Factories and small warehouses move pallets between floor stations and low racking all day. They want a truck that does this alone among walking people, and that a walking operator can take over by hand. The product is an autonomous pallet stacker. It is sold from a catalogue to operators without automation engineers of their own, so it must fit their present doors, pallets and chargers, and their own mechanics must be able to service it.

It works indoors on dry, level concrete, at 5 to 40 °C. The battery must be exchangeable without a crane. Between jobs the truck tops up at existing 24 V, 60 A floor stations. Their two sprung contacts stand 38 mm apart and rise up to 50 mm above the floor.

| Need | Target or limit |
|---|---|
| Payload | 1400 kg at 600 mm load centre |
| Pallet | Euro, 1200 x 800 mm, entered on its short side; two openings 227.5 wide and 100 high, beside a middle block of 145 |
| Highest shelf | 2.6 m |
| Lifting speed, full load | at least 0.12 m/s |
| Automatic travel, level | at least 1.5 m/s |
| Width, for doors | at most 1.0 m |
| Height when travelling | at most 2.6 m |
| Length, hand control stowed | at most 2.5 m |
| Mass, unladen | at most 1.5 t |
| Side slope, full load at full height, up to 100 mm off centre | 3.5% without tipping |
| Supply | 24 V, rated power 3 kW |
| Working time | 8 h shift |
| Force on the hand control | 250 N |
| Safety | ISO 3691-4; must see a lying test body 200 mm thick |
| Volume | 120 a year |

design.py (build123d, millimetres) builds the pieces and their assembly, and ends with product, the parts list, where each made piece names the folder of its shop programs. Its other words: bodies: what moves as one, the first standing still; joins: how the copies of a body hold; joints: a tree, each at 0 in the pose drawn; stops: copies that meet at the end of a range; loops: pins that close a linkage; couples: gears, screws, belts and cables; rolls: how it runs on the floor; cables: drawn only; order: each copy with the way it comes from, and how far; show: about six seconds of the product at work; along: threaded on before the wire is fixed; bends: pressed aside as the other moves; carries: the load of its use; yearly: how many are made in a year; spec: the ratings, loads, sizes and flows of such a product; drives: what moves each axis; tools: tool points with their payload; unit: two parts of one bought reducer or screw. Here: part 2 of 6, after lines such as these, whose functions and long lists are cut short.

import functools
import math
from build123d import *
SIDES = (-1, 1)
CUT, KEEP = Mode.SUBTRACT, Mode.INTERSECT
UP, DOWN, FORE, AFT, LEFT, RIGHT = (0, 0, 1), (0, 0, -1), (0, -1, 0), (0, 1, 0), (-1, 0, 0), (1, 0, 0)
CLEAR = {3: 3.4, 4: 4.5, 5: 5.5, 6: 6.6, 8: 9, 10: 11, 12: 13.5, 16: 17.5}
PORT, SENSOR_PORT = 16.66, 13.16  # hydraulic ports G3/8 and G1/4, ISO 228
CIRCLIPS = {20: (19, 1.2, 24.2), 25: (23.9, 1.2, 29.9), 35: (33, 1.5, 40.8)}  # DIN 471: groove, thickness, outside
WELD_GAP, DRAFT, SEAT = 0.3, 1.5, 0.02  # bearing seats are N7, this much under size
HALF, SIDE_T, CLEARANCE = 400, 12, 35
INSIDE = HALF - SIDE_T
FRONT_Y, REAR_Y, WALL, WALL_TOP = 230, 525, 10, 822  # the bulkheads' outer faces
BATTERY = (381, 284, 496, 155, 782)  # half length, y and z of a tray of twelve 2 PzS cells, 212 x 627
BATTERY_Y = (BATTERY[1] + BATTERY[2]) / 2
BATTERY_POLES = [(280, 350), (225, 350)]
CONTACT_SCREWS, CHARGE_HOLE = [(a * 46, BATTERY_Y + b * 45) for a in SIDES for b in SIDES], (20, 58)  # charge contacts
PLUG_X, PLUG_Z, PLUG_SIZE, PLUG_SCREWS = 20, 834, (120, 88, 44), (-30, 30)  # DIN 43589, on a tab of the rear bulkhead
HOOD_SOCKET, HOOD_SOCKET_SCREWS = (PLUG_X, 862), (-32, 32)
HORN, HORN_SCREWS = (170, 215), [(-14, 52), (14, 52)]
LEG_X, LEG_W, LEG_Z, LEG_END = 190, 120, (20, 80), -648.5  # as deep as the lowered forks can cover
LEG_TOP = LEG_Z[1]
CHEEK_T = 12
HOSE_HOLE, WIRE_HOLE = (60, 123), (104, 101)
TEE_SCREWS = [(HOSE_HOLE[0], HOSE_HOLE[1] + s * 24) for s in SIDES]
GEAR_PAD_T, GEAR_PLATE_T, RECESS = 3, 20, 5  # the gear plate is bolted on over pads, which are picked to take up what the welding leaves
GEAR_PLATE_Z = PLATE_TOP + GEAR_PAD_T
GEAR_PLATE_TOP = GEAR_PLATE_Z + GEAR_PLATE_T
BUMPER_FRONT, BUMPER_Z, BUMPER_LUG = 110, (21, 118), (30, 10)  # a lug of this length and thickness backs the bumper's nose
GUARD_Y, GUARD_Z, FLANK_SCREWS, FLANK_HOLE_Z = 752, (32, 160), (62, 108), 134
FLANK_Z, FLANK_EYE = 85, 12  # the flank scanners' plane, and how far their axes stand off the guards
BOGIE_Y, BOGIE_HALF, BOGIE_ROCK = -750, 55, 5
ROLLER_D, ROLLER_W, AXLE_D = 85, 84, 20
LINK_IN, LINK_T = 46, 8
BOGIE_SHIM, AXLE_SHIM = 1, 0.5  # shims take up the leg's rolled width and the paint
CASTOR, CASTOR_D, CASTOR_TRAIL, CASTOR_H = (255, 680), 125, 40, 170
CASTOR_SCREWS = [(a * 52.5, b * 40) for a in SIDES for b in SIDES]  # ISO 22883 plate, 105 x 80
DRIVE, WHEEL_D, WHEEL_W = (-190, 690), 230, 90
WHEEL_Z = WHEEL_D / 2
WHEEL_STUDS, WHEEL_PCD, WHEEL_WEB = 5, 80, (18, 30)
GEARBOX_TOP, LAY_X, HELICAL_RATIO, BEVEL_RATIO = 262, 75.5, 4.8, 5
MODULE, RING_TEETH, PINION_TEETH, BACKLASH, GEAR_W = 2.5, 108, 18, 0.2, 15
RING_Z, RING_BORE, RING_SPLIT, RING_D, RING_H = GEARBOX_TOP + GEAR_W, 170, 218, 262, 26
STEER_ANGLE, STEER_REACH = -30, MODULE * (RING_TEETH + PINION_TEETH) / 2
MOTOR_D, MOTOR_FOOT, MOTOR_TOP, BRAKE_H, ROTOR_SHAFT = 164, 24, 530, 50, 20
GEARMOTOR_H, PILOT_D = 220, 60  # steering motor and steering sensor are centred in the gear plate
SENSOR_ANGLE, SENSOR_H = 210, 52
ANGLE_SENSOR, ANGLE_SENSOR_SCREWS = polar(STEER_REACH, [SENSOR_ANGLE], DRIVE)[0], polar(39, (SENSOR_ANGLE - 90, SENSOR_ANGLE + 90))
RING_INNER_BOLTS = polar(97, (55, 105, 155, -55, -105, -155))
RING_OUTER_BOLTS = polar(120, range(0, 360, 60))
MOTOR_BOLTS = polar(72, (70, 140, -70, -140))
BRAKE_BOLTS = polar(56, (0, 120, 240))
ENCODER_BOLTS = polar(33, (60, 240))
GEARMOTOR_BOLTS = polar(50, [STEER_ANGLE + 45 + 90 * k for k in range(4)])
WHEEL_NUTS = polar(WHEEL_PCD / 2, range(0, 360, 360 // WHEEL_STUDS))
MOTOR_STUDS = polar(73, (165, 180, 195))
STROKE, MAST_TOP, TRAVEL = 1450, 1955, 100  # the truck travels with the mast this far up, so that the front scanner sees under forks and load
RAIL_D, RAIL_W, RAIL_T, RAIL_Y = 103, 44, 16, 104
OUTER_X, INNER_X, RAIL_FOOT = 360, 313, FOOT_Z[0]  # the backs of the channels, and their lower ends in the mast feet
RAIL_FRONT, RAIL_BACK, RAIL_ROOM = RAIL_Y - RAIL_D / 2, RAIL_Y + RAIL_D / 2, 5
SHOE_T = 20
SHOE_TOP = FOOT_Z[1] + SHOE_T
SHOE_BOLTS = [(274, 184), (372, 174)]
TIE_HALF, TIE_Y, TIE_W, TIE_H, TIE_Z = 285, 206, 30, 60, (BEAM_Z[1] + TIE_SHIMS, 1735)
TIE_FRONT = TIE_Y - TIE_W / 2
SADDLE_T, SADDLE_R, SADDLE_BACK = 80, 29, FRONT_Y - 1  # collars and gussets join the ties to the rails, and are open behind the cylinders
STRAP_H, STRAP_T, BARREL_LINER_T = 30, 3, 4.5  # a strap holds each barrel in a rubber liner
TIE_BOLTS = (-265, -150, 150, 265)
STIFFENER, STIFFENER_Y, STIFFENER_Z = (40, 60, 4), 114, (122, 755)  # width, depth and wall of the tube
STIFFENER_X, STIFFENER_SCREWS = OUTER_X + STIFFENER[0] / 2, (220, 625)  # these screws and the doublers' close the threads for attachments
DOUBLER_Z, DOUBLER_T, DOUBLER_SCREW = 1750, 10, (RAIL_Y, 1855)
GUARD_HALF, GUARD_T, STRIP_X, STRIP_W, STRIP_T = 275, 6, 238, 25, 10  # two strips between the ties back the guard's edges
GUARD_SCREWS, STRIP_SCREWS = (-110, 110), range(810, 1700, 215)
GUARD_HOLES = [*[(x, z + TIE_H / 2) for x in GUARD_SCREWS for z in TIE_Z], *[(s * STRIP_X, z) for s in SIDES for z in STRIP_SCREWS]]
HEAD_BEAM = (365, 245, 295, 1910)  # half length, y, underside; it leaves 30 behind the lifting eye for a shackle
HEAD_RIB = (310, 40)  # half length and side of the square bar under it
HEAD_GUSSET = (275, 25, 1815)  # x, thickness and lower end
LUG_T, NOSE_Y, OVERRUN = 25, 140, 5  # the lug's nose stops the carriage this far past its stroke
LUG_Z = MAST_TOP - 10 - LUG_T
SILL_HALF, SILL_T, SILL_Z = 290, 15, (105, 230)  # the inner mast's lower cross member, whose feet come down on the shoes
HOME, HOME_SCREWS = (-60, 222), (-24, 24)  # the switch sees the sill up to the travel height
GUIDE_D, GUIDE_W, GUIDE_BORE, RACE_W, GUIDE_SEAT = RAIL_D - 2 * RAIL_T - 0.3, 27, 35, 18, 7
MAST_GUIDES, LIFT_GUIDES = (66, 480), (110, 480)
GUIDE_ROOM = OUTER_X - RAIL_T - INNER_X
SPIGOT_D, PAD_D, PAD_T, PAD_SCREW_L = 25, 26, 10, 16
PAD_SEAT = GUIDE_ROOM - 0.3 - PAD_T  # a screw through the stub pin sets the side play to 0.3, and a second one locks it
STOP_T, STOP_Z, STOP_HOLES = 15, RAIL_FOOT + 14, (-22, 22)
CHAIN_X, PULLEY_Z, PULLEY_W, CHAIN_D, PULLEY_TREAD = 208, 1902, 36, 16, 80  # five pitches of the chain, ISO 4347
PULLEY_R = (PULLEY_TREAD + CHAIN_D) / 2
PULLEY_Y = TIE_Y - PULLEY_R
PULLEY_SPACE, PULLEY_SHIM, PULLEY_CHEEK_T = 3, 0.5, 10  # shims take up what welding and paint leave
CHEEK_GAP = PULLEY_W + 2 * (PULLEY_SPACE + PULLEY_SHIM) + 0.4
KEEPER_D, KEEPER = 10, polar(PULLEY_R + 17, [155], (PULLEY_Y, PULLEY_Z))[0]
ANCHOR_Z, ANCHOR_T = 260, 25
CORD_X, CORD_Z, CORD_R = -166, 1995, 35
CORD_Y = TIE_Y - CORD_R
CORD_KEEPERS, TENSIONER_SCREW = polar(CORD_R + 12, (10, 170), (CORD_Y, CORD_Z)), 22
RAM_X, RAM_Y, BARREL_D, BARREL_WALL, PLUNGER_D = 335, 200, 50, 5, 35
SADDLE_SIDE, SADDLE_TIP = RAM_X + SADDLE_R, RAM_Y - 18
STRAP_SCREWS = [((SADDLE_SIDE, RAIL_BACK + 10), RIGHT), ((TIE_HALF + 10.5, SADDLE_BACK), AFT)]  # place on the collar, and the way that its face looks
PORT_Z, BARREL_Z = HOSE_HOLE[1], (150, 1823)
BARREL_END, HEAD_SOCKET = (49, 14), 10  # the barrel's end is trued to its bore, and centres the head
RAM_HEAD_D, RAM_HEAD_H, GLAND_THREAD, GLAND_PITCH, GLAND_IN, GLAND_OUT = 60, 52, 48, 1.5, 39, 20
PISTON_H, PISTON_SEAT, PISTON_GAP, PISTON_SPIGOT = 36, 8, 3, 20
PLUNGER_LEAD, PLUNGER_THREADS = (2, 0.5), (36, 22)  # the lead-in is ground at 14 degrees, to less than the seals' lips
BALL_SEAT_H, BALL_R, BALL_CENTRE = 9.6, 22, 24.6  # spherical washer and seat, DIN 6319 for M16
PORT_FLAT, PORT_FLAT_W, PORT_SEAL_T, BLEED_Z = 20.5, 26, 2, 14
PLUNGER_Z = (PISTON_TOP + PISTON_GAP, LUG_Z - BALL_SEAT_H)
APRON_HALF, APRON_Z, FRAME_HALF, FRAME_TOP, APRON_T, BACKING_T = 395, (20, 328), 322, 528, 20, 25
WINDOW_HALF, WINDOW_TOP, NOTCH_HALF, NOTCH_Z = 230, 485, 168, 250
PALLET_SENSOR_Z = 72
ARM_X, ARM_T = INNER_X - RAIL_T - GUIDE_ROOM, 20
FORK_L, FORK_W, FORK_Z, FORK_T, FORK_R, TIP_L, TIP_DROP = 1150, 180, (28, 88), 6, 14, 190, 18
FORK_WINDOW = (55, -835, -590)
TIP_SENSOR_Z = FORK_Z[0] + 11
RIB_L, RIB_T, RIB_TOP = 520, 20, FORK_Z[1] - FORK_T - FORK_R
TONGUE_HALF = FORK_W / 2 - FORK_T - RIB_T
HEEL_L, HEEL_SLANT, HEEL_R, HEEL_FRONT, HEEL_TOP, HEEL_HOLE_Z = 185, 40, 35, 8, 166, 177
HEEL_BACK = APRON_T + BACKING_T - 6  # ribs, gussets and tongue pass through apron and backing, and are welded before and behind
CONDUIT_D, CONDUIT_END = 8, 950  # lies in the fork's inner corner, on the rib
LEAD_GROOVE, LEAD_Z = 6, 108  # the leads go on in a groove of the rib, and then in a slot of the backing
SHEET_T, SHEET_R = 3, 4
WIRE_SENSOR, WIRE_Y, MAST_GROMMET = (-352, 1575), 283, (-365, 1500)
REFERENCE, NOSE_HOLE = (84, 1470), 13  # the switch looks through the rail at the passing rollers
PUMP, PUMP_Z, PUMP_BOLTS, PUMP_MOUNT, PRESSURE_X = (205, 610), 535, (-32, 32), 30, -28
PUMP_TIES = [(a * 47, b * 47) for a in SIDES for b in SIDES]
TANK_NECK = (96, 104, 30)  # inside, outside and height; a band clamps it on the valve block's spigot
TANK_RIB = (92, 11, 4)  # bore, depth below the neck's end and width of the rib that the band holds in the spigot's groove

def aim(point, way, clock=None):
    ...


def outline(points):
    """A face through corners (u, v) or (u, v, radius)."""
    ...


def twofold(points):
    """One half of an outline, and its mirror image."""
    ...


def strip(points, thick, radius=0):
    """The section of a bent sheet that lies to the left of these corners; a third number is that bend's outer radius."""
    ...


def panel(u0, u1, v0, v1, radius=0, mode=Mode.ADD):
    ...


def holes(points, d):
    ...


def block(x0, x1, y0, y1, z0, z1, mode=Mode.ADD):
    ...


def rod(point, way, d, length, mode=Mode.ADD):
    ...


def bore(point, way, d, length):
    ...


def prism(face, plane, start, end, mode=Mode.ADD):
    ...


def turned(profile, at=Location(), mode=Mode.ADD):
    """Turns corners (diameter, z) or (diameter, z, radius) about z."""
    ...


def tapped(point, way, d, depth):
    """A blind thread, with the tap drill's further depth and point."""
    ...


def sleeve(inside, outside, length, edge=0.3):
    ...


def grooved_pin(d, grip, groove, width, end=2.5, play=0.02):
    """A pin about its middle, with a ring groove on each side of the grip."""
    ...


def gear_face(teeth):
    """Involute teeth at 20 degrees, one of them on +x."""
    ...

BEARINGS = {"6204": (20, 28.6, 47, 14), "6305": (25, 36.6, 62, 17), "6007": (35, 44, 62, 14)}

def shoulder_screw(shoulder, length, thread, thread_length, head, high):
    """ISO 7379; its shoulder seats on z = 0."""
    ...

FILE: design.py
def make_bumper_lug():
    long, thick = BUMPER_LUG
    with BuildPart() as part:
        with BuildSketch():
            panel(BUMPER_FRONT, BUMPER_FRONT + long, *BUMPER_Z, 4)
        extrude(amount=thick)
    return part.part


def make_sensor_guard():
    """Its flanges are slotted in the scan plane."""
    with BuildPart() as part:
        prism(strip([(32, 28), (0, 28), (0, -28), (32, -28)], SHEET_T, SHEET_R), Plane.XY, *GUARD_Z)
        with BuildSketch(Plane.XZ):
            panel(FLANK_EYE, 50, FLANK_Z - 12, FLANK_Z + 12, 2)
        extrude(amount=30, both=True, mode=CUT)
        for z in FLANK_SCREWS:
            bore((0, 0, z), RIGHT, CLEAR[4], SHEET_T)
        bore((0, 0, FLANK_HOLE_Z), RIGHT, 10, SHEET_T)
    return part.part


def make_flank_sensor():
    """A scanner without moving parts; its round window looks along the flank, outward and behind."""
    with BuildPart() as part:
        block(0, 16, -21, 21, 52, 118)
        fillet(part.edges().filter_by(Axis.X), 3)
        block(FLANK_EYE - 2, 16, -21, 21, FLANK_Z - 10, FLANK_Z + 10, CUT)
        rod((FLANK_EYE, 0, FLANK_Z - 10), UP, 2 * FLANK_EYE - 1, 20)
        for z in FLANK_SCREWS:
            bore((0, 0, z), RIGHT, CLEAR[4], 16)
    return part.part


def make_battery():
    half, y0, y1, z0, z1 = BATTERY
    with BuildPart() as part:
        block(-half, half, y0, y1, z0, z1)
        fillet(part.edges().filter_by(Axis.Z), 6)
        block(6 - half, half - 6, y0 + 6, y1 - 6, z1 - 25, z1, CUT)
        for k in range(12):  # a filler cap on each cell
            rod((62 * (k - 5.5), BATTERY_Y + 10, z1 - 25), UP, 34, 18)
        for y in (y0, y1 - 6):  # the bar that it is pulled by
            block(30 - half, 60 - half, y, y + 6, z1, z1 + 28)
        rod((45 - half, y0, z1 + 16), AFT, 14, y1 - y0)
        for x, y in BATTERY_POLES:
            rod((x, y, z1 - 25), UP, 24, 25)
    return part.part


def make_battery_plug():
    """The truck's half; it lies on z = 0, and the battery's half enters it from +x."""
    long, wide, high = PLUG_SIZE
    with BuildPart() as part:
        block(-long / 2, long / 2, -wide / 2, wide / 2, 0, high)
        fillet(part.edges().filter_by(Axis.X), 8)
        block(long / 2 - 22, long / 2, 8 - wide / 2, wide / 2 - 8, 8, high - 8, CUT)
        for x in PLUG_SCREWS:
            bore((x, 0, 0), UP, CLEAR[6], high)
            bore((x, 0, high), DOWN, 11, 4)
    return part.part


def make_plug_handle():
    """The battery's half, with its bow."""
    long, wide, high = PLUG_SIZE
    with BuildPart() as part:
        block(0, 100, -wide / 2, wide / 2, 1, high)
        fillet(part.edges().filter_by(Axis.X), 8)
        block(-22, 0, 8 - wide / 2, wide / 2 - 8, 8, high - 8)
        with BuildSketch(Plane.XZ.offset(-9)):
            panel(4, 100, high - 10, high + 36, 9)
            panel(12, 92, high, high + 26, 5, CUT)
        extrude(amount=18)
    return part.part


def make_charge_contacts():
    """Two pads under the floor; the station's sprung collector rises against them."""
    with BuildPart() as part:
        with BuildSketch():
            panel(-58, 58, BATTERY_Y - 60, BATTERY_Y + 60, 8)
            holes(CONTACT_SCREWS, CLEAR[6])
        extrude(amount=-10)
        block(-36, 36, BATTERY_Y - 60, BATTERY_Y + 60, CLEARANCE + 3 - LEG_TOP, -10)
        for s in SIDES:
            block(s * 6, s * 32, BATTERY_Y - 50, BATTERY_Y + 50, CLEARANCE - LEG_TOP, -10)
    return part.part


def make_horn():
    with BuildPart() as part:
        with BuildSketch():
            panel(-24, 24, 0, 62, 6)
            holes(HORN_SCREWS, CLEAR[6])
        extrude(amount=3)
        turned([(0, 3), (44, 3), (44, 18), (72, 24), (72, 34, 4), (20, 38), (0, 38)])
    return part.part


def make_hood_socket():
    with BuildPart() as part:
        with BuildSketch():
            RectangleRounded(76, 26, 4)
            holes([(x, 0) for x in HOOD_SOCKET_SCREWS], CLEAR[4])
        extrude(amount=3)
        with BuildSketch(Plane.XY.offset(3)):
            RectangleRounded(52, 26, 4)
        extrude(amount=27)
    return part.part


# ---------------------------------------------------------------- load rollers and castor

def make_bogie_link():
    with BuildPart() as part:
        with BuildSketch():
            add(outline([(100, -22), (100, 22), (-BOGIE_HALF - 24, 22, 20), (-BOGIE_HALF - 24, -22, 20)]))  # the square tail stops on the leg's end
            holes([(y, 0) for y in (-BOGIE_HALF, 0, BOGIE_HALF)], AXLE_D)
        extrude(amount=LINK_T)
    return part.part


def make_roller_axle():
    return grooved_pin(AXLE_D, 2 * (LINK_IN + LINK_T + AXLE_SHIM) + 0.4, 19, 1.3, play=0.02)


def make_bogie_pin():
    return grooved_pin(AXLE_D, LEG_W + 2 * (CHEEK_T + BOGIE_SHIM) + 0.4, 19, 1.3, play=0.06)


def make_roller_spacer():
    return sleeve(20.2, 27, LINK_IN - ROLLER_W / 2)


def make_bogie_washer():
    return sleeve(20.2, 36, LEG_W / 2 - LINK_IN - LINK_T - BOGIE_SHIM - 0.3)


def make_load_roller():
    h, seat = ROLLER_W / 2, ROLLER_W / 2 - BEARINGS["6204"][3]
    d = BEARINGS["6204"][2] - SEAT
    with BuildPart() as part:
        turned([(d, -h), (ROLLER_D, -h, 4), (ROLLER_D, h, 4), (d, h), (d, seat), (40, seat), (40, -seat), (d, -seat)])
    return part.part


def make_castor_plate():
    with BuildPart() as part:
        with BuildSketch():
            RectangleRounded(135, 110, 12)
            holes(CASTOR_SCREWS, CLEAR[10])
        extrude(amount=-6)
        turned([(0, -6), (90, -6), (90, -16), (40, -16), (40, -24), (52, -24), (52, -29), (0, -29)])
    return part.part


def make_castor_fork():
    axle = CASTOR_D / 2 - CASTOR_H
    with BuildPart() as part:
        prism(outline([(-36, -22), (36, -22), (CASTOR_TRAIL + 22, axle - 18, 16), (CASTOR_TRAIL - 20, axle - 18, 14)]), Plane.YZ, -32, 32)
        block(-26, 26, -100, 100, -34, -CASTOR_H, CUT)
        rod((0, 0, -16.1), DOWN, 96, 18)
        turned([(0, -16), (40.1, -16), (40.1, -23.9), (52.2, -23.9), (52.2, -29.2), (0, -29.2)], mode=CUT)
        rod((-37, CASTOR_TRAIL, axle), RIGHT, 20, 74)
    return part.part


def make_castor_wheel():
    with BuildPart() as part:
        turned([(20.1, -25.8), (44, -25.8), (44, -14), (92, -14), (96, -25), (CASTOR_D, -25, 8), (CASTOR_D, 25, 8), (96, 25), (92, 14), (44, 14), (44, 25.8), (20.1, 25.8)])
    return part.part


# ---------------------------------------------------------------- drive unit and steering, about the steering axis

def make_gearbox_case():
    with BuildPart() as part:
        rod((0, 0, 234), UP, 214, GEARBOX_TOP - 234)
        turned([(MOTOR_D + 0.2, 0), (RING_BORE - 0.04, 0), (RING_BORE - 0.04, 19.5), (RING_BORE - 1, 20), (MOTOR_D + 0.2, 20)], Pos(0, 0, GEARBOX_TOP))  # centres motor, ring gear and bearing
        rod((LAY_X, 0, 234), UP, 142, 25)
        prism(outline([(-44, 236), (44, 236), (72, WHEEL_Z + 30), (-72, WHEEL_Z + 30)]), Plane.YZ, 52, 128)
        rod((52, 0, WHEEL_Z), RIGHT, 160, 76)
        rod((128, 0, WHEEL_Z), RIGHT, 80, 8)
        bore((58, 0, WHEEL_Z), RIGHT, 140, 52)
        bore((52, 0, WHEEL_Z), RIGHT, 45.1, 74)
        bore((LAY_X, 0, 170), UP, 24.1, 70)
        bore((LAY_X, 0, 239), UP, 127, 15)
        bore((0, 0, 239), UP, 30.1, 23)
        for x, y in RING_INNER_BOLTS:
            tapped((x, y, GEARBOX_TOP), DOWN, 8, 17)
        for x, y in MOTOR_BOLTS:
            tapped((x, y, GEARBOX_TOP), DOWN, 6, 15)
    return part.part


def make_gearbox_pinion():
    with BuildPart() as part:
        turned([(0, 239.1), (26, 239.1), (26, 254), (30, 254), (30, 262), (16.02, 262), (16.02, 244), (0, 244)])
        block(0, 10.3, -2.5, 2.5, 244, 262, CUT)  # keyway, DIN 6885
    return part.part


def make_gearbox_layshaft():
    with BuildPart() as part:
        turned([(0, 160), (20, 160), (27, 180), (24, 180), (24, 239.1), (124, 239.1), (124, 253.9), (0, 253.9)])
    return part.part


def make_gearbox_output():
    with BuildPart() as part:
        turned([(0, WHEEL_WEB[0]), (50, WHEEL_WEB[0]), (50, WHEEL_WEB[1]), (112, WHEEL_WEB[1]), (112, 46), (60, 46), (60, 51.9), (45, 51.9), (45, 90), (130, 90), (134, 96), (134, 109.9), (45, 109.9), (45, 125), (0, 125)])
        for x, y in WHEEL_NUTS:
            rod((x, y, 2), UP, 12, 30)
    return part.part


def make_drive_wheel():
    h = WHEEL_W / 2
    with BuildPart() as part:
        turned([(50.1, WHEEL_WEB[0]), (140, WHEEL_WEB[0], 10), (156, -h), (WHEEL_D - 8, -h), (WHEEL_D, 10 - h), (WHEEL_D, h - 10), (WHEEL_D - 8, h), (150, h), (140, WHEEL_WEB[1]), (50.1, WHEEL_WEB[1])])
        for x, y in WHEEL_NUTS:
            bore((x, y, 0), UP, CLEAR[12], h)
    return part.part


def make_ring_gear():
    with BuildPart() as part:
        extrude(gear_face(RING_TEETH), GEAR_W, UP)
        bore((0, 0, 0), UP, RING_BORE, GEAR_W)
        for x, y in RING_INNER_BOLTS:
            bore((x, y, 0), UP, CLEAR[8], GEAR_W)
    return part.part


def make_steering_pinion():
    with BuildPart() as part:
        extrude(gear_face(PINION_TEETH), GEAR_W, UP)
        bore((0, 0, 0), UP, 20, GEAR_W)
        block(0, 12.8, -3, 3, 0, GEAR_W, CUT)  # keyway, DIN 6885
    return part.part


def make_slewing_inner():
    with BuildPart() as part:
        turned([(RING_BORE, 0), (RING_SPLIT, 0), (RING_SPLIT, 9), (RING_SPLIT + 6, 9), (RING_SPLIT + 6, 16), (RING_SPLIT, 16), (RING_SPLIT, RING_H), (RING_BORE, RING_H)])
        for x, y in RING_INNER_BOLTS:
            bore((x, y, 0), UP, CLEAR[8], RING_H)
    return part.part


def make_slewing_outer():
    split, top = RING_SPLIT + 0.1, GEAR_PLATE_Z + RECESS - RING_Z
    with BuildPart() as part:
        turned([(split, 2), (RING_D, 2), (RING_D, top), (split, top), (split, 16.05), (split + 6, 16.05), (split + 6, 8.95), (split, 8.95)])
        for x, y in RING_OUTER_BOLTS:
            bore((x, y, 2), UP, 8, top)
    return part.part


def make_traction_stator():
    high = MOTOR_TOP - GEARBOX_TOP
    with BuildPart() as part:
        ribs = [p for z in range(70, 230, 16) for p in ((MOTOR_D, z), (MOTOR_D - 8, z), (MOTOR_D - 8, z + 8), (MOTOR_D, z + 8))]
        turned([(ROTOR_SHAFT + 0.1, 0), (MOTOR_D, 0), *ribs, (MOTOR_D, high), (ROTOR_SHAFT + 0.1, high), (ROTOR_SHAFT + 0.1, high - 28), (91, high - 28), (91, 28), (ROTOR_SHAFT + 0.1, 28)])
        for x, y in MOTOR_BOLTS:
            bore((x, y, 0), UP, CLEAR[6], MOTOR_FOOT)
            bore((x, y, MOTOR_FOOT), UP, 24, high)
        for x, y in MOTOR_STUDS:
            rod((x, y, high), UP, 12, 16)
        for x, y in BRAKE_BOLTS:
            tapped((x, y, high), DOWN, 6, 13)
    return part.part


def make_traction_rotor():
    high = MOTOR_TOP - GEARBOX_TOP
    with BuildPart() as part:
        turned([(0, -17), (16, -17), (16, 0), (ROTOR_SHAFT, 0), (ROTOR_SHAFT, 28.1), (30, 28.1), (30, 50), (90, 50), (90, high - 50), (30, high - 50), (30, high - 28.1), (ROTOR_SHAFT, high - 28.1),
                (ROTOR_SHAFT, high + 24), (10, high + 24), (10, high + BRAKE_H + 14), (0, high + BRAKE_H + 14)])
        block(0, 10, -2.48, 2.48, -16, -1)  # keys for pinion and brake
        block(0, 12.5, -2.98, 2.98, high + 3, high + 21)
    return part.part


def make_brake():
    with BuildPart() as part:
        turned([(34, 0), (130, 0), (130, 6), (124, 6), (124, 16), (130, 16), (130, BRAKE_H), (34, BRAKE_H), (34, 14.1), (97, 14.1), (97, 5.9), (34, 5.9)])
        for x, y in BRAKE_BOLTS:
            bore((x, y, 0), UP, CLEAR[6], BRAKE_H)
        for x, y in ENCODER_BOLTS:
            tapped((x, y, BRAKE_H), DOWN, 4, 10)
    return part.part


def make_brake_disc():
    with BuildPart() as part:
        turned([(ROTOR_SHAFT + 0.02, 2), (32, 2), (32, 6), (95, 6), (95, 14), (32, 14), (32, 22), (ROTOR_SHAFT + 0.02, 22)])
        block(0, 12.8, -3, 3, 2, 22, CUT)  # keyway, DIN 6885
    return part.part


def make_traction_encoder():
    with BuildPart() as part:
        turned([(10.2, 0), (76, 0), (76, 3), (56, 3), (56, 32, 3), (0, 32), (0, 16), (10.2, 16)])
        for x, y in ENCODER_BOLTS:
            bore((x, y, 0), UP, CLEAR[4], 3)
    return part.part


def make_steering_motor():
    with BuildPart() as part:
        with BuildSketch():
            RectangleRounded(90, 90, 8, rotation=STEER_ANGLE)
            holes(GEARMOTOR_BOLTS, CLEAR[6])
        extrude(amount=10)
        turned([(0, -10), (PILOT_D - 0.04, -10), (PILOT_D - 0.04, 0), (80, 0), (80, 85), (70, 85), (70, 92), (76, 92), (76, GEARMOTOR_H - 28), (58, GEARMOTOR_H - 28), (58, GEARMOTOR_H, 4), (0, GEARMOTOR_H)])
        turned([(0, -10), (25.1, -10), (25.1, 9.9), (50, 9.9), (50, 20.1), (0, 20.1)], mode=CUT)
    return part.part


def make_steering_sensor():
    """An absolute multiturn encoder; it stands on z = 0, and knows the wheel's angle from the moment it is switched on."""
    with BuildPart() as part:
        with BuildSketch():
            SlotOverall(94, PILOT_D + 6, rotation=SENSOR_ANGLE + 90)
            holes(ANGLE_SENSOR_SCREWS, CLEAR[5])
        extrude(amount=5)
        turned([(0, -10), (PILOT_D - 0.04, -10), (PILOT_D - 0.04, 0), (58, 0), (58, SENSOR_H, 4), (0, SENSOR_H)])
        turned([(0, -10), (12.1, -10), (12.1, 9.9), (30, 9.9), (30, 20.1), (0, 20.1)], mode=CUT)
    return part.part


def make_sensor_gear():
    """The encoder's shaft with its measuring gear, which runs in the ring gear."""
    seat = GEARBOX_TOP + 2 - GEAR_PLATE_TOP
    with BuildPart() as part:
        extrude(Pos(0, 0, seat) * gear_face(PINION_TEETH), GEAR_W - 4, UP)
        turned([(0, seat), (12, seat), (12, 10), (28, 10), (28, 20), (0, 20)])
    return part.part


def make_steering_shaft():
    seat = GEARBOX_TOP + 1 - GEAR_PLATE_TOP
    with BuildPart() as part:
        turned([(0, seat - 3.2), (19.98, seat - 3.2), (19.98, seat - 1.3), (19, seat - 1.3), (19, seat), (19.98, seat), (19.98, seat + GEAR_W), (25, seat + GEAR_W), (25, 10), (48, 10), (48, 20), (0, 20)])
        block(0, 12.5, -2.98, 2.98, seat + 1, seat + GEAR_W - 1)
    return part.part


# ---------------------------------------------------------------- mast

def rail(length):
    """A rolled channel, its back on y = 0."""
    with BuildPart() as part:
        with BuildSketch():
            panel(-RAIL_D / 2, RAIL_D / 2, 0, RAIL_W)
            panel(RAIL_T - RAIL_D / 2, RAIL_D / 2 - RAIL_T, RAIL_T, RAIL_W, mode=CUT)
        extrude(amount=length)
    return part.part


def make_left_outer_rail():
    return rail(MAST_TOP - RAIL_FOOT)


def make_right_outer_rail():
    with BuildPart() as part:
        add(make_left_outer_rail())
        bore((REFERENCE[0] - RAIL_Y, 0, REFERENCE[1] - RAIL_FOOT), AFT, NOSE_HOLE, RAIL_T)
    return part.part


def make_inner_rail():
    with BuildPart() as part:
        add(make_left_outer_rail())
        for z in MAST_GUIDES:
            bore((0, 0, z - RAIL_FOOT), AFT, SPIGOT_D, RAIL_T)
        for x in STOP_HOLES:
            bore((x, 0, STOP_Z - RAIL_FOOT), AFT, 8, RAIL_T)
    return part.part


def make_shoe():
    """Welded round the outer rail's back; the cylinder stands on it, with play at its spigot."""
    inner, outer, back = LEG_X + LEG_W / 2 + 8, INSIDE - 2, FRONT_Y - 4
    with BuildPart() as part:
        with BuildSketch():
            add(outline([(inner, RAIL_BACK + 4, 3), (INNER_X + 5, RAIL_BACK + 4), (INNER_X + 5, RAIL_BACK), (OUTER_X, RAIL_BACK), (OUTER_X, RAIL_FRONT + 12), (outer, RAIL_FRONT + 12, 8), (outer, back, 6), (inner, back, 6)]))
            holes(SHOE_BOLTS, CLEAR[12])
            holes([(RAM_X, RAM_Y)], 22)
        extrude(amount=SHOE_T)
    return part.part


def saddle():
    """Joins a tie's end to the outer rail's back, past the inner mast and in front of the cylinder."""
    with BuildSketch() as sketch:
        add(outline([(INNER_X + 8, RAIL_BACK), (SADDLE_SIDE, RAIL_BACK), (SADDLE_SIDE, SADDLE_TIP), (RAM_X - SADDLE_R, SADDLE_TIP), (RAM_X - SADDLE_R, SADDLE_BACK), (TIE_HALF, SADDLE_BACK),
                     (TIE_HALF, TIE_FRONT - 7), (INNER_X - 14, RAIL_BACK + 10.5, 10)]))
        panel(RAM_X - SADDLE_R, RAM_X, SADDLE_TIP, RAM_Y)
        holes([(RAM_X, RAM_Y)], 2 * SADDLE_R)
    return sketch.sketch


def make_collar():
    with BuildPart() as part:
        extrude(saddle(), SADDLE_T, UP)
        for at, way in STRAP_SCREWS:
            tapped((*at, SADDLE_T / 2), -Vector(way), 6, 16)
    return part.part


def make_collar_strap():
    side, back = SADDLE_SIDE + STRAP_T, SADDLE_BACK + STRAP_T
    with BuildPart() as part:
        prism(strip([(side, RAIL_BACK + 1), (side, back), (TIE_HALF + 1, back)], STRAP_T, SADDLE_R), Plane.XY, 0, STRAP_H)
        for at, way in STRAP_SCREWS:
            bore((*at, STRAP_H / 2), way, CLEAR[6], STRAP_T)
    return part.part


def make_barrel_liner():
    return sleeve(BARREL_D, BARREL_D + 2 * BARREL_LINER_T, STRAP_H)


def make_tie_gusset():
    """The cylinder passes it without touching."""
    with BuildPart() as part:
        extrude(saddle(), SADDLE_T, UP)
    return part.part


def make_tie_shim():
    with BuildPart() as part:
        with BuildSketch():
            panel(TIE_BOLTS[2] - 14, TIE_BOLTS[3] + 14, TIE_FRONT - 3, TIE_FRONT + TIE_W, 2)
            holes([(x, TIE_Y) for x in TIE_BOLTS[2:]], CLEAR[12])
        extrude(amount=1)
    return part.part


def tie():
    with BuildPart() as part:
        block(-TIE_HALF, TIE_HALF, -TIE_W / 2, TIE_W / 2, 0, TIE_H)
        for x in GUARD_SCREWS:
            tapped((x, -TIE_W / 2, TIE_H / 2), AFT, 6, 12)
    return part.part


def make_lower_tie():
    with BuildPart() as part:
        add(tie())
        for x in TIE_BOLTS:
            bore((x, 0, 0), UP, CLEAR[12], TIE_H)
    return part.part


def make_upper_tie():
    with BuildPart() as part:
        add(tie())
        for s in SIDES:
            bore((s * CHAIN_X, 0, 0), UP, CLEAR[16], TIE_H)
        bore((CORD_X, 0, 0), UP, 10, TIE_H)
        tapped((CORD_X + 18, 0, TIE_H), DOWN, 6, 14)
    return part.part


def make_lifting_eye():
    with BuildPart() as part:
        with BuildSketch():
            add(outline(twofold([(66, 0), (38, 107, 42)])))
            add(outline(twofold([(38, 30, 8), (23, 90, 26)])), mode=CUT)
        extrude(amount=15)
    return part.part


def make_mast_stiffener():
    wide, deep, wall = STIFFENER
    with BuildPart() as part:
        with BuildSketch():
            RectangleRounded(wide, deep, wall + 2)
            RectangleRounded(wide - 2 * wall, deep - 2 * wall, 2, mode=CUT)
        extrude(amount=STIFFENER_Z[1] - STIFFENER_Z[0])
        for z in STIFFENER_SCREWS:
            bore((0, -deep / 2, z - STIFFENER_Z[0]), AFT, 5, wall)
    return part.part


def make_doubler():
    with BuildPart() as part:
        with BuildSketch():
            panel(RAIL_FRONT, RAIL_BACK - 8, DOUBLER_Z, MAST_TOP, 4)
            holes([DOUBLER_SCREW], 6)
        extrude(amount=DOUBLER_T)
    return part.part


def make_switch_plate():
    with BuildPart() as part:
        with BuildSketch():
            panel(-24, 24, -60, 60, 4)
            holes([(0, -24), (0, 24)], 4)
            holes([(0, 0)], NOSE_HOLE)
        extrude(amount=8)
    return part.part


def make_reference_switch():
    with BuildPart() as part:
        block(-20, 20, -32, 32, 0, 23)
        fillet(part.edges().filter_by(Axis.Z), 4)
        rod((0, 0, 0), DOWN, 12, 8 + RAIL_T)
        for y in (-24, 24):
            bore((0, y, 0), UP, CLEAR[4], 23)
    return part.part


def make_home_switch():
    with BuildPart() as part:
        with BuildSketch():
            RectangleRounded(40, 64, 4)
            holes([(0, z) for z in HOME_SCREWS], CLEAR[4])
        extrude(amount=6)
        with BuildSketch(Plane.XY.offset(6)):
            RectangleRounded(34, 34, 3)
        extrude(amount=41)
    return part.part


def make_mast_guard():
    with BuildPart() as part:
        with BuildSketch():
            panel(-GUARD_HALF, GUARD_HALF, TIE_Z[0] + 8, TIE_Z[1] + TIE_H + 25, 12)
            holes(GUARD_HOLES, 8)  # room for the sheet to grow with heat
        extrude(amount=GUARD_T)
    return part.part


def make_guard_strip():
    with BuildPart() as part:
        block(-STRIP_W / 2, STRIP_W / 2, 0, STRIP_T, TIE_Z[0] + TIE_H, TIE_Z[1])
        for z in STRIP_SCREWS:
            bore((0, 0, z), AFT, 6, STRIP_T)
    return part.part

def make_head_beam():
    half, y0, y1, z0 = HEAD_BEAM
    with BuildPart() as part:
        block(-half, half, y0, y1, z0, MAST_TOP)
        bore((WIRE_SENSOR[0], WIRE_Y, z0), UP, 5, MAST_TOP - z0)  # for the draw wire's nipple
    return part.part


def make_head_rib():
    (half, side), (_, y0, _, z0) = HEAD_RIB, HEAD_BEAM
    with BuildPart() as part:
        block(-half, half, y0, y0 + side, z0 - side, z0)
    return part.part


def make_head_gusset():
    """Stands between rail, lug and rib, and takes the twist of a plunger that pushes behind its pulley."""
    (_, thick, low), beam, rib = HEAD_GUSSET, HEAD_BEAM[1], HEAD_BEAM[3] - HEAD_RIB[1] + 8
    with BuildPart() as part:
        with BuildSketch():
            add(outline([(RAIL_BACK, low), (RAIL_BACK + 8, low), (beam, rib), (beam, LUG_Z - 8), (beam - 8, LUG_Z), (RAIL_BACK + 8, LUG_Z), (RAIL_BACK, LUG_Z - 8)]))
        extrude(amount=thick)
    return part.part


def make_head_lug():
    inner = CHAIN_X + CHEEK_GAP / 2 + PULLEY_CHEEK_T
    with BuildPart() as part:
        with BuildSketch():
            add(outline([(inner, NOSE_Y), (ARM_X - 8, NOSE_Y, 3), (ARM_X - 8, RAIL_BACK, 5), (INNER_X, RAIL_BACK), (INNER_X, RAIL_BACK + 6), (HEAD_BEAM[0], RAIL_BACK + 6, 6), HEAD_BEAM[:2], (inner, HEAD_BEAM[1])]))
            holes([(RAM_X, RAM_Y)], 20)  # the plunger's screw floats in it
        extrude(amount=LUG_T)
    return part.part


def make_sill():
    low, top = SILL_Z
    with BuildPart() as part:
        with BuildSketch():
            add(outline(twofold([(SILL_HALF - 38, low, 6), (SILL_HALF - 28, SHOE_TOP), (SILL_HALF, SHOE_TOP), (SILL_HALF, top, 4)])))
        extrude(amount=SILL_T)
    return part.part


def make_pulley_cheek():
    low, top, front = HEAD_BEAM[3] - HEAD_RIB[1] + 6, MAST_TOP - 2, KEEPER[0] - 12
    with BuildPart() as part:
        with BuildSketch():
            add(outline([(HEAD_BEAM[1], low), (HEAD_BEAM[1], top), (front, top, 10), (front, KEEPER[1] - 10, 10), (PULLEY_Y - 18, low, 24)]))
            holes([(PULLEY_Y, PULLEY_Z)], 25)
        extrude(amount=PULLEY_CHEEK_T)
    return part.part


def make_chain_keeper():
    """Ties the cheeks, and stands too near the pulley for a slack chain to climb its flange."""
    with BuildPart() as part:
        rod((0, 0, -CHEEK_GAP / 2), UP, KEEPER_D, CHEEK_GAP)
    return part.part


def make_chain_pulley():
    h, tread, seat = PULLEY_W / 2, PULLEY_TREAD, PULLEY_W / 2 - BEARINGS["6305"][3]
    d = BEARINGS["6305"][2] - SEAT
    half = [(55, seat), (d, seat), (d, h - 0.5), (d + 1, h), (tread + 19, h), (tread + 20, h - 0.5), (tread + 20, h - 5), (tread, h - 5)]
    with BuildPart() as part:
        turned([*half, *[(d, -z) for d, z in reversed(half)]])
    return part.part


def make_pulley_pin():
    return grooved_pin(25, CHEEK_GAP + 2 * (PULLEY_CHEEK_T + PULLEY_SHIM) + 0.4, 23.9, 1.3)


def make_pulley_spacer():
    return sleeve(25.2, 32, PULLEY_SPACE)


def make_chain_anchor():
    """Its stud points down from z = 0, its clevis takes a leaf chain of 15.875 pitch."""
    with BuildPart() as part:
        block(-13, 13, -10, 10, 0, 42)
        chamfer(part.edges().group_by(Axis.Z)[-1].filter_by(Axis.X), 5)
        for s in SIDES:
            block(s * 3, s * 8, -10, 10, 20, 42, CUT)
        rod((-15, 0, 31), RIGHT, 6, 30)
        rod((0, 0, 0), DOWN, 16, 110)
    return part.part


def make_cord_bracket():
    front, (_, y0, y1, _) = CORD_Y - CORD_R - 22, HEAD_BEAM
    with BuildPart() as part:
        with BuildSketch():
            add(outline([(y0 + 2, MAST_TOP), (y1 - 2, MAST_TOP), (y1 - 2, CORD_Z - 12, 8), (y0 + 8, CORD_Z + 20, 12), (front, CORD_Z + 20, 10), (front, CORD_Z - 2, 10), (CORD_Y - 18, CORD_Z - 20, 14), (y0 + 2, CORD_Z - 20, 8)]))
            holes([(CORD_Y, CORD_Z)], 8)
            holes(CORD_KEEPERS, 6)
        extrude(amount=8)
    return part.part


def make_cord_pulley():
    rim, tread = 2 * CORD_R + 14, 2 * CORD_R - 9
    with BuildPart() as part:
        turned([(12.2, -9), (rim - 1, -9), (rim, -8.5), (rim, -5), (tread, -5), (tread, 5), (rim, 5), (rim, 8.5), (rim - 1, 9), (12.2, 9)])
    return part.part


def make_cord_bush():
    with BuildPart() as part:
        turned([(8.5, 0), (11.4, 0), (12, 0.3), (12, 18.4), (20, 18.4), (20, 21), (8.5, 21)])
    return part.part


def make_cord_clamp():
    with BuildPart() as part:
        block(-9, 26, -10, 10, 0, 14)
        fillet(part.edges().filter_by(Axis.Z), 4)
        bore((18, 0, 0), UP, CLEAR[6], 14)
        bore((0, 0, 0), UP, 9, 14)
    return part.part


def make_cord_tensioner():
    with BuildPart() as part:
        with BuildSketch():
            panel(-11, 11, -TENSIONER_SCREW - 9, 11, 6)
            holes([(0, -TENSIONER_SCREW)], CLEAR[6])
        extrude(amount=5)
        rod((0, 0, 5), UP, 20, 70)
        bore((0, 0, 0), UP, 9, 75)
    return part.part


def make_stub_pin():
    """Its shoulder stands on z = 0; the chamfer at the spigot's end is welded full and dressed flush, and the thread is tapped afterwards."""
    groove, thick, _ = CIRCLIPS[GUIDE_BORE]
    seat, end, floor, d = GUIDE_SEAT + RACE_W + 0.1, GUIDE_ROOM - 2.3, PAD_SEAT - 1, GUIDE_BORE - 0.01
    with BuildPart() as part:
        turned([(12, -RAIL_T), (SPIGOT_D - 8.1, -RAIL_T), (SPIGOT_D - 0.1, 4 - RAIL_T), (SPIGOT_D - 0.1, 0), (45, 0), (45, GUIDE_SEAT), (d, GUIDE_SEAT), (d, seat), (groove, seat), (groove, seat + thick + 0.1), (d, seat + thick + 0.1),
                (d, end - 0.6), (d - 1.2, end), (PAD_D, end), (PAD_D, floor), (12, floor)])
    return part.part


def make_side_pad():
    """Runs greased on the rail's web: 8 MPa with a rated pallet 100 off centre."""
    d = PAD_D - 0.15
    with BuildPart() as part:
        turned([(0, 0), (d - 1, 0), (d, 0.5), (d, PAD_T - 0.5), (d - 1, PAD_T), (0, PAD_T)])
    return part.part


def make_guide_race():
    with BuildPart() as part:
        turned([(GUIDE_BORE, 0), (46, 0), (46, 6), (52, 6), (52, RACE_W - 6), (46, RACE_W - 6), (46, RACE_W), (GUIDE_BORE, RACE_W)])
    return part.part


def make_guide_roller():
    """Its tread falls off by 0.04 toward each edge, so that no edge digs in as the flange tilts."""
    face = (RACE_W - GUIDE_W) / 2
    half = [(52.1, 5.95), (46.1, 5.95), (46.1, 1), (58, 1), (60, face), (GUIDE_D - 0.08, face, 1), (GUIDE_D, face + 8)]
    with BuildPart() as part:
        turned([*half, *[(d, RACE_W - z, *radius) for d, z, *radius in reversed(half)]])
    return part.part


def make_stop_block():
    """A saddle in the inner rail's foot, which catches the carriage's lower roller; its notch leaves the pad's screws free."""
    half = RAIL_D / 2 - RAIL_T - 1.5
    with BuildPart() as part:
        with BuildSketch():
            panel(-half, half, RAIL_FOOT + 1 - STOP_Z, LIFT_GUIDES[0] - 30 - STOP_Z, 2)
            holes([(0, LIFT_GUIDES[0] - STOP_Z)], GUIDE_D + 2 * OVERRUN)
            panel(-7, 7, MAST_GUIDES[0] - 7 - STOP_Z, LIFT_GUIDES[0], 6, CUT)
            holes([(x, 0) for x in STOP_HOLES], CLEAR[8])
        extrude(amount=STOP_T)
    return part.part


# ---------------------------------------------------------------- lift cylinders and pump

def make_barrel():
    (end, deep), length, inside = BARREL_END, BARREL_Z[1] - BARREL_Z[0], BARREL_D - 2 * BARREL_WALL
    with BuildPart() as part:
        turned([(inside, 0), (BARREL_D, 0), (BARREL_D, length - deep), (end, length - deep), (end, length), (inside, length)])
    return part.part


def make_cylinder_base():
    """Its bevel and the barrel's end make a weld groove, backed by the plug; the seam is dressed flush."""
    high, plug, port = BARREL_Z[0] - SHOE_TOP, BARREL_D - 2 * BARREL_WALL - 0.3, PORT_Z - SHOE_TOP
    with BuildPart() as part:
        turned([(0, -10), (18, -10), (20, -9), (20, 0), (BARREL_D, 0), (BARREL_D, high - 5), (BARREL_D - 8, high), (plug, high), (plug, high + 7), (plug - 2, high + 8), (10, high + 8), (10, port - 6), (0, port - 9)])
        block(PORT_FLAT, BARREL_D, -BARREL_D, BARREL_D, port - PORT_FLAT_W / 2, port + PORT_FLAT_W / 2, CUT)  # for the bonded seal
        tapped((PORT_FLAT, 0, port), LEFT, PORT, 13)
    return part.part


def make_cylinder_head():
    socket = BARREL_END[0] + 0.04
    with BuildPart() as part:
        turned([(socket, 0), (RAM_HEAD_D - 2, 0), (RAM_HEAD_D, 1), (RAM_HEAD_D, RAM_HEAD_H), (GLAND_THREAD, RAM_HEAD_H), (GLAND_THREAD, RAM_HEAD_H - 18), (GLAND_THREAD + 0.6, RAM_HEAD_H - 18),
                (GLAND_THREAD + 0.6, RAM_HEAD_H - 22), (45.4, RAM_HEAD_H - 22), (44, RAM_HEAD_H - 24), (44, HEAD_SOCKET), (socket, HEAD_SOCKET)])
        bore((0, RAM_HEAD_D / 2, BLEED_Z), FORE, 6, 10)  # lets the air out, under the gland's ring
    return part.part


def make_gland():
    """Its flange stands on z = 0; rod seal and wiper lie in it."""
    run = PLUNGER_D + 0.1
    with BuildPart() as part:
        turned([(run, -GLAND_IN), (42.9, -GLAND_IN), (43.9, 1 - GLAND_IN), (43.9, -33), (40.8, -33), (40.8, -30.3), (43.9, -30.3), (43.9, -18), (GLAND_THREAD - 2, -18), (GLAND_THREAD, -17), (GLAND_THREAD, -3), (45.6, -3), (45.6, 0),
                (RAM_HEAD_D, 0), (RAM_HEAD_D, GLAND_OUT - 1), (RAM_HEAD_D - 2, GLAND_OUT), (run, GLAND_OUT), (run, 18), (41, 18), (41, 14), (run, 14), (run, 10), (43, 10), (43, 3), (run, 3)])
        for s in SIDES:  # for a pin spanner
            turned([(0, 0), (5, 0), (5, 6), (0, 7.5)], aim((s * 25.5, 0, GLAND_OUT), DOWN), CUT)
    return part.part


def make_gland_ring():
    with BuildPart() as part:
        Torus(21, 1)
    return part.part


def make_rod_seal():
    with BuildPart() as part:
        turned([(PLUNGER_D - 0.6, 0), (37, 0), (38, 3), (40, 3), (41, 0), (43.4, 0), (42.6, 6), (PLUNGER_D + 0.2, 6)])
    return part.part


def make_wiper():
    with BuildPart() as part:
        turned([(PLUNGER_D + 0.6, 0), (41, 0), (41, 3.8), (PLUNGER_D - 0.4, 3.8)])
    return part.part


def make_plunger():
    """Its reamed seat centres the piston, and the cone at its top leads the seals on."""
    length, (cone, fall), seat = PLUNGER_Z[1] - PLUNGER_Z[0], PLUNGER_LEAD, PISTON_SEAT + 2
    with BuildPart() as part:
        turned([(PISTON_SPIGOT, 0), (PLUNGER_D, 0), (PLUNGER_D, length - cone), (PLUNGER_D - 2 * fall, length), (0, length), (0, seat + 0.3 * PISTON_SPIGOT), (PISTON_SPIGOT, seat)])
        tapped((0, 0, 0), UP, 12, PLUNGER_THREADS[0])
        tapped((0, 0, length), DOWN, 12, PLUNGER_THREADS[1])
    return part.part


def make_seat_cup():
    with BuildPart() as part:
        turned([(19, 0), (30, 0), (30, 6.2), (19, 6.2)])
        with Locations((0, 0, BALL_CENTRE)):
            Sphere(BALL_R, mode=CUT)
    return part.part


def make_seat_ball():
    with BuildPart() as part:
        turned([(17, 0), (30, 0), (30, BALL_SEAT_H), (17, BALL_SEAT_H)])
        with Locations((0, 0, BALL_CENTRE)):
            Sphere(BALL_R, mode=KEEP)
    return part.part


def make_plunger_bolt():
    """Its head leaves the lug free."""
    return shoulder_screw(16, 40, 12, 18, 24, 11)


def make_piston():
    """Guides the plunger and stops it under the gland; oil passes through it."""
    d, spigot, top = BARREL_D - 2 * BARREL_WALL - 0.25, PISTON_SPIGOT - 0.04, PISTON_GAP + PISTON_SEAT
    with BuildPart() as part:
        turned([(CLEAR[12], -PISTON_H), (d - 2, -PISTON_H), (d, 1 - PISTON_H), (d, -0.3), (d - 0.6, 0), (26, 0), (26, PISTON_GAP), (spigot, PISTON_GAP), (spigot, top - 1), (spigot - 2, top), (CLEAR[12], top)])
        for s in SIDES:
            bore((s * 15.5, 0, 0), DOWN, 4, PISTON_H)
    return part.part


def make_bleed_nipple():
    with BuildPart() as part:
        with BuildSketch():
            RegularPolygon(4, 6, major_radius=False)
        extrude(amount=4)
        turned([(0, -7), (6, -7), (6, 4), (4, 6), (5.5, 8), (4, 11), (0, 11)])
    return part.part


def make_burst_valve():
    with BuildPart() as part:
        with BuildSketch():
            RegularPolygon(11, 6, major_radius=False)
        extrude(amount=22)
        rod((0, 0, 0), DOWN, PORT, 12)
        rod((0, 0, 22), UP, 18, 10)
        bore((0, 0, -12), UP, 8, 44)
    return part.part


def make_tee():
    with BuildPart() as part:
        block(-18, 18, -32, 32, 0, 30)
        rod((-26, 0, 15), RIGHT, 20, 52)
        bore((-26, 0, 15), RIGHT, 8, 52)
        bore((0, 0, 0), UP, 10, 15)
        for _, z in TEE_SCREWS:
            bore((0, z - HOSE_HOLE[1], 0), UP, CLEAR[6], 30)
    return part.part


def tank_rib():
    inside, depth, wide = TANK_RIB
    return Pos(0, 0, -depth - wide) * sleeve(inside, TANK_NECK[0] + 2, wide)


def make_valve_block():
    with BuildPart() as part:
        block(-55, 55, -55, 55, -35, 35)
        rod((-55, 0, 0), LEFT, 24, 18)  # pressure port
        rod((55, -20, 0), RIGHT, 38, 55)  # proportional lowering valve
        rod((55, 28, 0), RIGHT, 22, 24)  # relief valve
        rod((0, 55, 0), AFT, 18, 16)  # lowering screw
        tapped((PRESSURE_X, 55, 0), FORE, SENSOR_PORT, 14)
        for x in PUMP_BOLTS:
            tapped((x, -55, 0), AFT, 10, 22)
        for x, y in PUMP_TIES:
            tapped((x, y, 35), DOWN, 6, 18)
        rod((0, 0, -35), DOWN, TANK_NECK[0], TANK_NECK[2] - 6)
        add(Pos(0, 0, -35) * tank_rib(), mode=CUT)
    return part.part


def make_pressure_sensor():
    with BuildPart() as part:
        with BuildSketch():
            RegularPolygon(9.5, 6, major_radius=False)
        extrude(amount=10)
        turned([(0, -12), (SENSOR_PORT, -12), (SENSOR_PORT, 0), (18, 0), (18, 38), (12, 38), (12, 48), (0, 48)])
    return part.part


def make_pump_motor():
    with BuildPart() as part:
        with BuildSketch():
            RectangleRounded(110, 110, 6)
            holes(PUMP_TIES, CLEAR[6])
        extrude(amount=10)
        turned([(0, 0), (108, 0), (108, 14), (114, 14), (114, 160), (118, 160), (118, 200, 10), (0, 200)])
        for s in SIDES:
            rod((s * 25, 0, 200), UP, 12, 16)
    return part.part


def make_oil_tank():
    """Hangs by its neck, whose end is z = 0."""
    inside, outside, neck = TANK_NECK
    with BuildPart() as part:
        block(-85, 125, -75, 105, -176, -neck)
        fillet(part.edges(), 14)
        rod((0, 0, 0), DOWN, outside, neck)
        rod((92, 72, -neck - 3), UP, 34, 28)
        block(-79, 119, -69, 99, -170, -neck - 6, CUT)
        bore((0, 0, 0), DOWN, inside, neck + 6)
        add(tank_rib())
    return part.part


def make_tank_clamp():
    outside = TANK_NECK[1]
    with BuildPart() as part:
        rod((0, 0, 0), UP, outside + 3, 14)
        rod((-16, outside / 2 + 6, 7), RIGHT, 12, 32)  # its screw
        bore((0, 0, 0), UP, outside, 14)
    return part.part


def make_pump_mount():
    return sleeve(CLEAR[10], 36, PUMP_MOUNT, 2)


# ---------------------------------------------------------------- carriage and forks

def apron(top):
    """The carriage's plates share their lower outline, with a slot for each heel."""
    z0, z1 = APRON_Z
    side = FORK_W / 2 + WELD_GAP
    notch = outline(twofold([(side, 0), (side, HEEL_TOP), (TONGUE_HALF, HEEL_TOP), (TONGUE_HALF, FORK_Z[1])]))
    with BuildSketch() as sketch:
        add(outline(twofold([(APRON_HALF, z0, 6), (APRON_HALF, z1, 40), *top])))
        add([Pos(s * LEG_X, 0) * notch for s in SIDES], mode=CUT)
        holes([(s * LEG_X + e * (FORK_W / 2 + TONGUE_HALF) / 2, HEEL_HOLE_Z) for s in SIDES for e in SIDES], 28)  # round the slots' ends off
        panel(-9, 9, 45, 100, 8, CUT)  # the pallet sensor looks through this
    return sketch.sketch


def make_apron():
    with BuildPart() as part:
        with BuildSketch():
            add(apron([(FRAME_HALF, APRON_Z[1]), (FRAME_HALF, FRAME_TOP, 5)]))
            add(outline(twofold([(NOTCH_HALF - 18, NOTCH_Z, 20), (NOTCH_HALF, APRON_Z[1], 10), (WINDOW_HALF, APRON_Z[1], 8), (WINDOW_HALF, WINDOW_TOP, 16)])), mode=CUT)
        extrude(amount=APRON_T)
        for s in SIDES:
            tapped((s * 16, PALLET_SENSOR_Z, 0), UP, 4, 10)
    return part.part


def make_backing():
    with BuildPart() as part:
        with BuildSketch():
            add(apron([(NOTCH_HALF, APRON_Z[1], 10), (NOTCH_HALF - 18, NOTCH_Z, 20)]))
            panel(-26, 26, 40, 156, 10, CUT)
            panel(-76, 76, LEAD_Z - 12, LEAD_Z + 12, 10, CUT)
        extrude(amount=BACKING_T)
    return part.part


def make_roller_arm():
    """Its shoulder meets the head lug's nose, should the carriage overrun."""
    back, low, top, edge, shoulder = APRON_T + BACKING_T, LEG_TOP + 4, LIFT_GUIDES[1] + 45, NOSE_Y - 4, LUG_Z - STROKE - OVERRUN
    with BuildPart() as part:
        with BuildSketch():
            add(outline([(back, low), (edge, low, 20), (edge, shoulder - 70), (RAIL_BACK - 4, shoulder - 35), (RAIL_BACK - 4, shoulder), (edge, shoulder, 3), (edge, top - 8, 24), (APRON_T, top),
                         (APRON_T, APRON_Z[1] + WELD_GAP), (back, APRON_Z[1] + WELD_GAP)]))
            holes([(RAIL_Y, z) for z in LIFT_GUIDES], SPIGOT_D)
        extrude(amount=ARM_T)
    return part.part


def make_anchor_lug():
    inner = -CORD_X - 14
    with BuildPart() as part:
        with BuildSketch():
            add(outline([(inner + 10, APRON_T + BACKING_T), (ARM_X - ARM_T, APRON_T + BACKING_T), (ARM_X - ARM_T, RAIL_BACK - 4), (inner, RAIL_BACK - 4, 12), (inner, 90)]))
            holes([(CHAIN_X, PULLEY_Y - PULLEY_R)], CLEAR[16])
            holes([(-CORD_X, CORD_Y - CORD_R)], 10)
            holes([(-CORD_X, CORD_Y - CORD_R - TENSIONER_SCREW)], 6)
        extrude(amount=ANCHOR_T)
    return part.part


def make_fork():
    """Its flanges end aslant at the heel gussets; its top goes on between the ribs as a tongue."""
    h, (low, top) = FORK_W / 2, FORK_Z
    heel = outline([(HEEL_BACK, top), (-HEEL_L, top), (-HEEL_L, RIB_TOP), (-HEEL_L - HEEL_SLANT, low), (HEEL_BACK, low)])
    with BuildPart() as part:
        prism(strip([(h, low), (h, top), (-h, top), (-h, low)], FORK_T, FORK_R), Plane.XZ, -HEEL_BACK, FORK_L - TIP_L)
        for start, end in ((-h, -TONGUE_HALF), (TONGUE_HALF, h)):
            prism(heel, Plane.YZ, start, end, CUT)
        with BuildSketch(Plane.XY.offset(top)):
            panel(-FORK_WINDOW[0], *FORK_WINDOW, 14)
        extrude(amount=-FORK_T, mode=CUT)
    return part.part


def tip_body(wall, past=0, below=0):
    """The outside of a fork tip, or the room inside its wall; the joint with the fork is at y = 0."""
    h, slope = FORK_W / 2, math.atan2(TIP_DROP, TIP_L)
    plan = outline(twofold([(h, 60), (h, -45, 140), (42, -TIP_L, 40)]))
    with BuildPart() as part:
        prism(Face(plan.outer_wire().offset_2d(-wall)) if wall else plan, Plane.XY, FORK_Z[0] - below, FORK_Z[1] + 10)
        split(bisect_by=Plane((0, 0, FORK_Z[1] - wall / math.cos(slope)), z_dir=(0, -math.sin(slope), math.cos(slope))), keep=Keep.BOTTOM)
        fillet([e for e in part.faces().sort_by(Axis.Z)[-1].edges() if e.center().Y < 50], FORK_R + FORK_T - wall)
        block(-FORK_W, FORK_W, past, 100, -100, 200, CUT)
    return part.part


def make_fork_tip():
    with BuildPart() as part:
        add(tip_body(0))
        add(tip_body(FORK_T, 5, 5), mode=CUT)
        bore((0, -TIP_L, TIP_SENSOR_Z), AFT, 12, FORK_T)
    return part.part


def make_tip_sensor():
    with BuildPart() as part:
        turned([(0, -45), (12, -45), (12, 0), (9, 0), (9, -0.5), (0, -0.5)])
    return part.part


def heel(*toe):
    """The L of a fork's heel: the load goes round its radius in whole metal, into an upright that stands in the carriage's slot."""
    low, top = FORK_Z
    return outline([(HEEL_BACK, low), (HEEL_BACK, HEEL_TOP), (-HEEL_FRONT, HEEL_TOP, 6), (-HEEL_FRONT, top, HEEL_R), (-HEEL_L, top), (-HEEL_L, RIB_TOP), *toe])


def make_fork_rib():
    """Grooved in both faces, so that it serves either fork's lead."""
    with BuildPart() as part:
        extrude(heel((-RIB_L, RIB_TOP), (-RIB_L, RIB_TOP - 16), (120 - RIB_L, FORK_Z[0])), RIB_T, UP)
        for z in (0, RIB_T - LEAD_GROOVE):
            block(-HEEL_L, HEEL_BACK, RIB_TOP + 1, RIB_TOP + 1 + LEAD_GROOVE, z, z + LEAD_GROOVE, CUT)
    return part.part


def make_fork_conduit():
    with BuildPart() as part:
        with BuildSketch():
            Circle(CONDUIT_D / 2)
            Circle(CONDUIT_D / 2 - 1, mode=CUT)
        extrude(amount=CONDUIT_END - HEEL_L)
    return part.part


def make_heel_gusset():
    """Lies on the rib, flush with the fork's flange."""
    with BuildPart() as part:
        extrude(heel((-HEEL_L - HEEL_SLANT, FORK_Z[0])), FORK_T, UP)
    return part.part
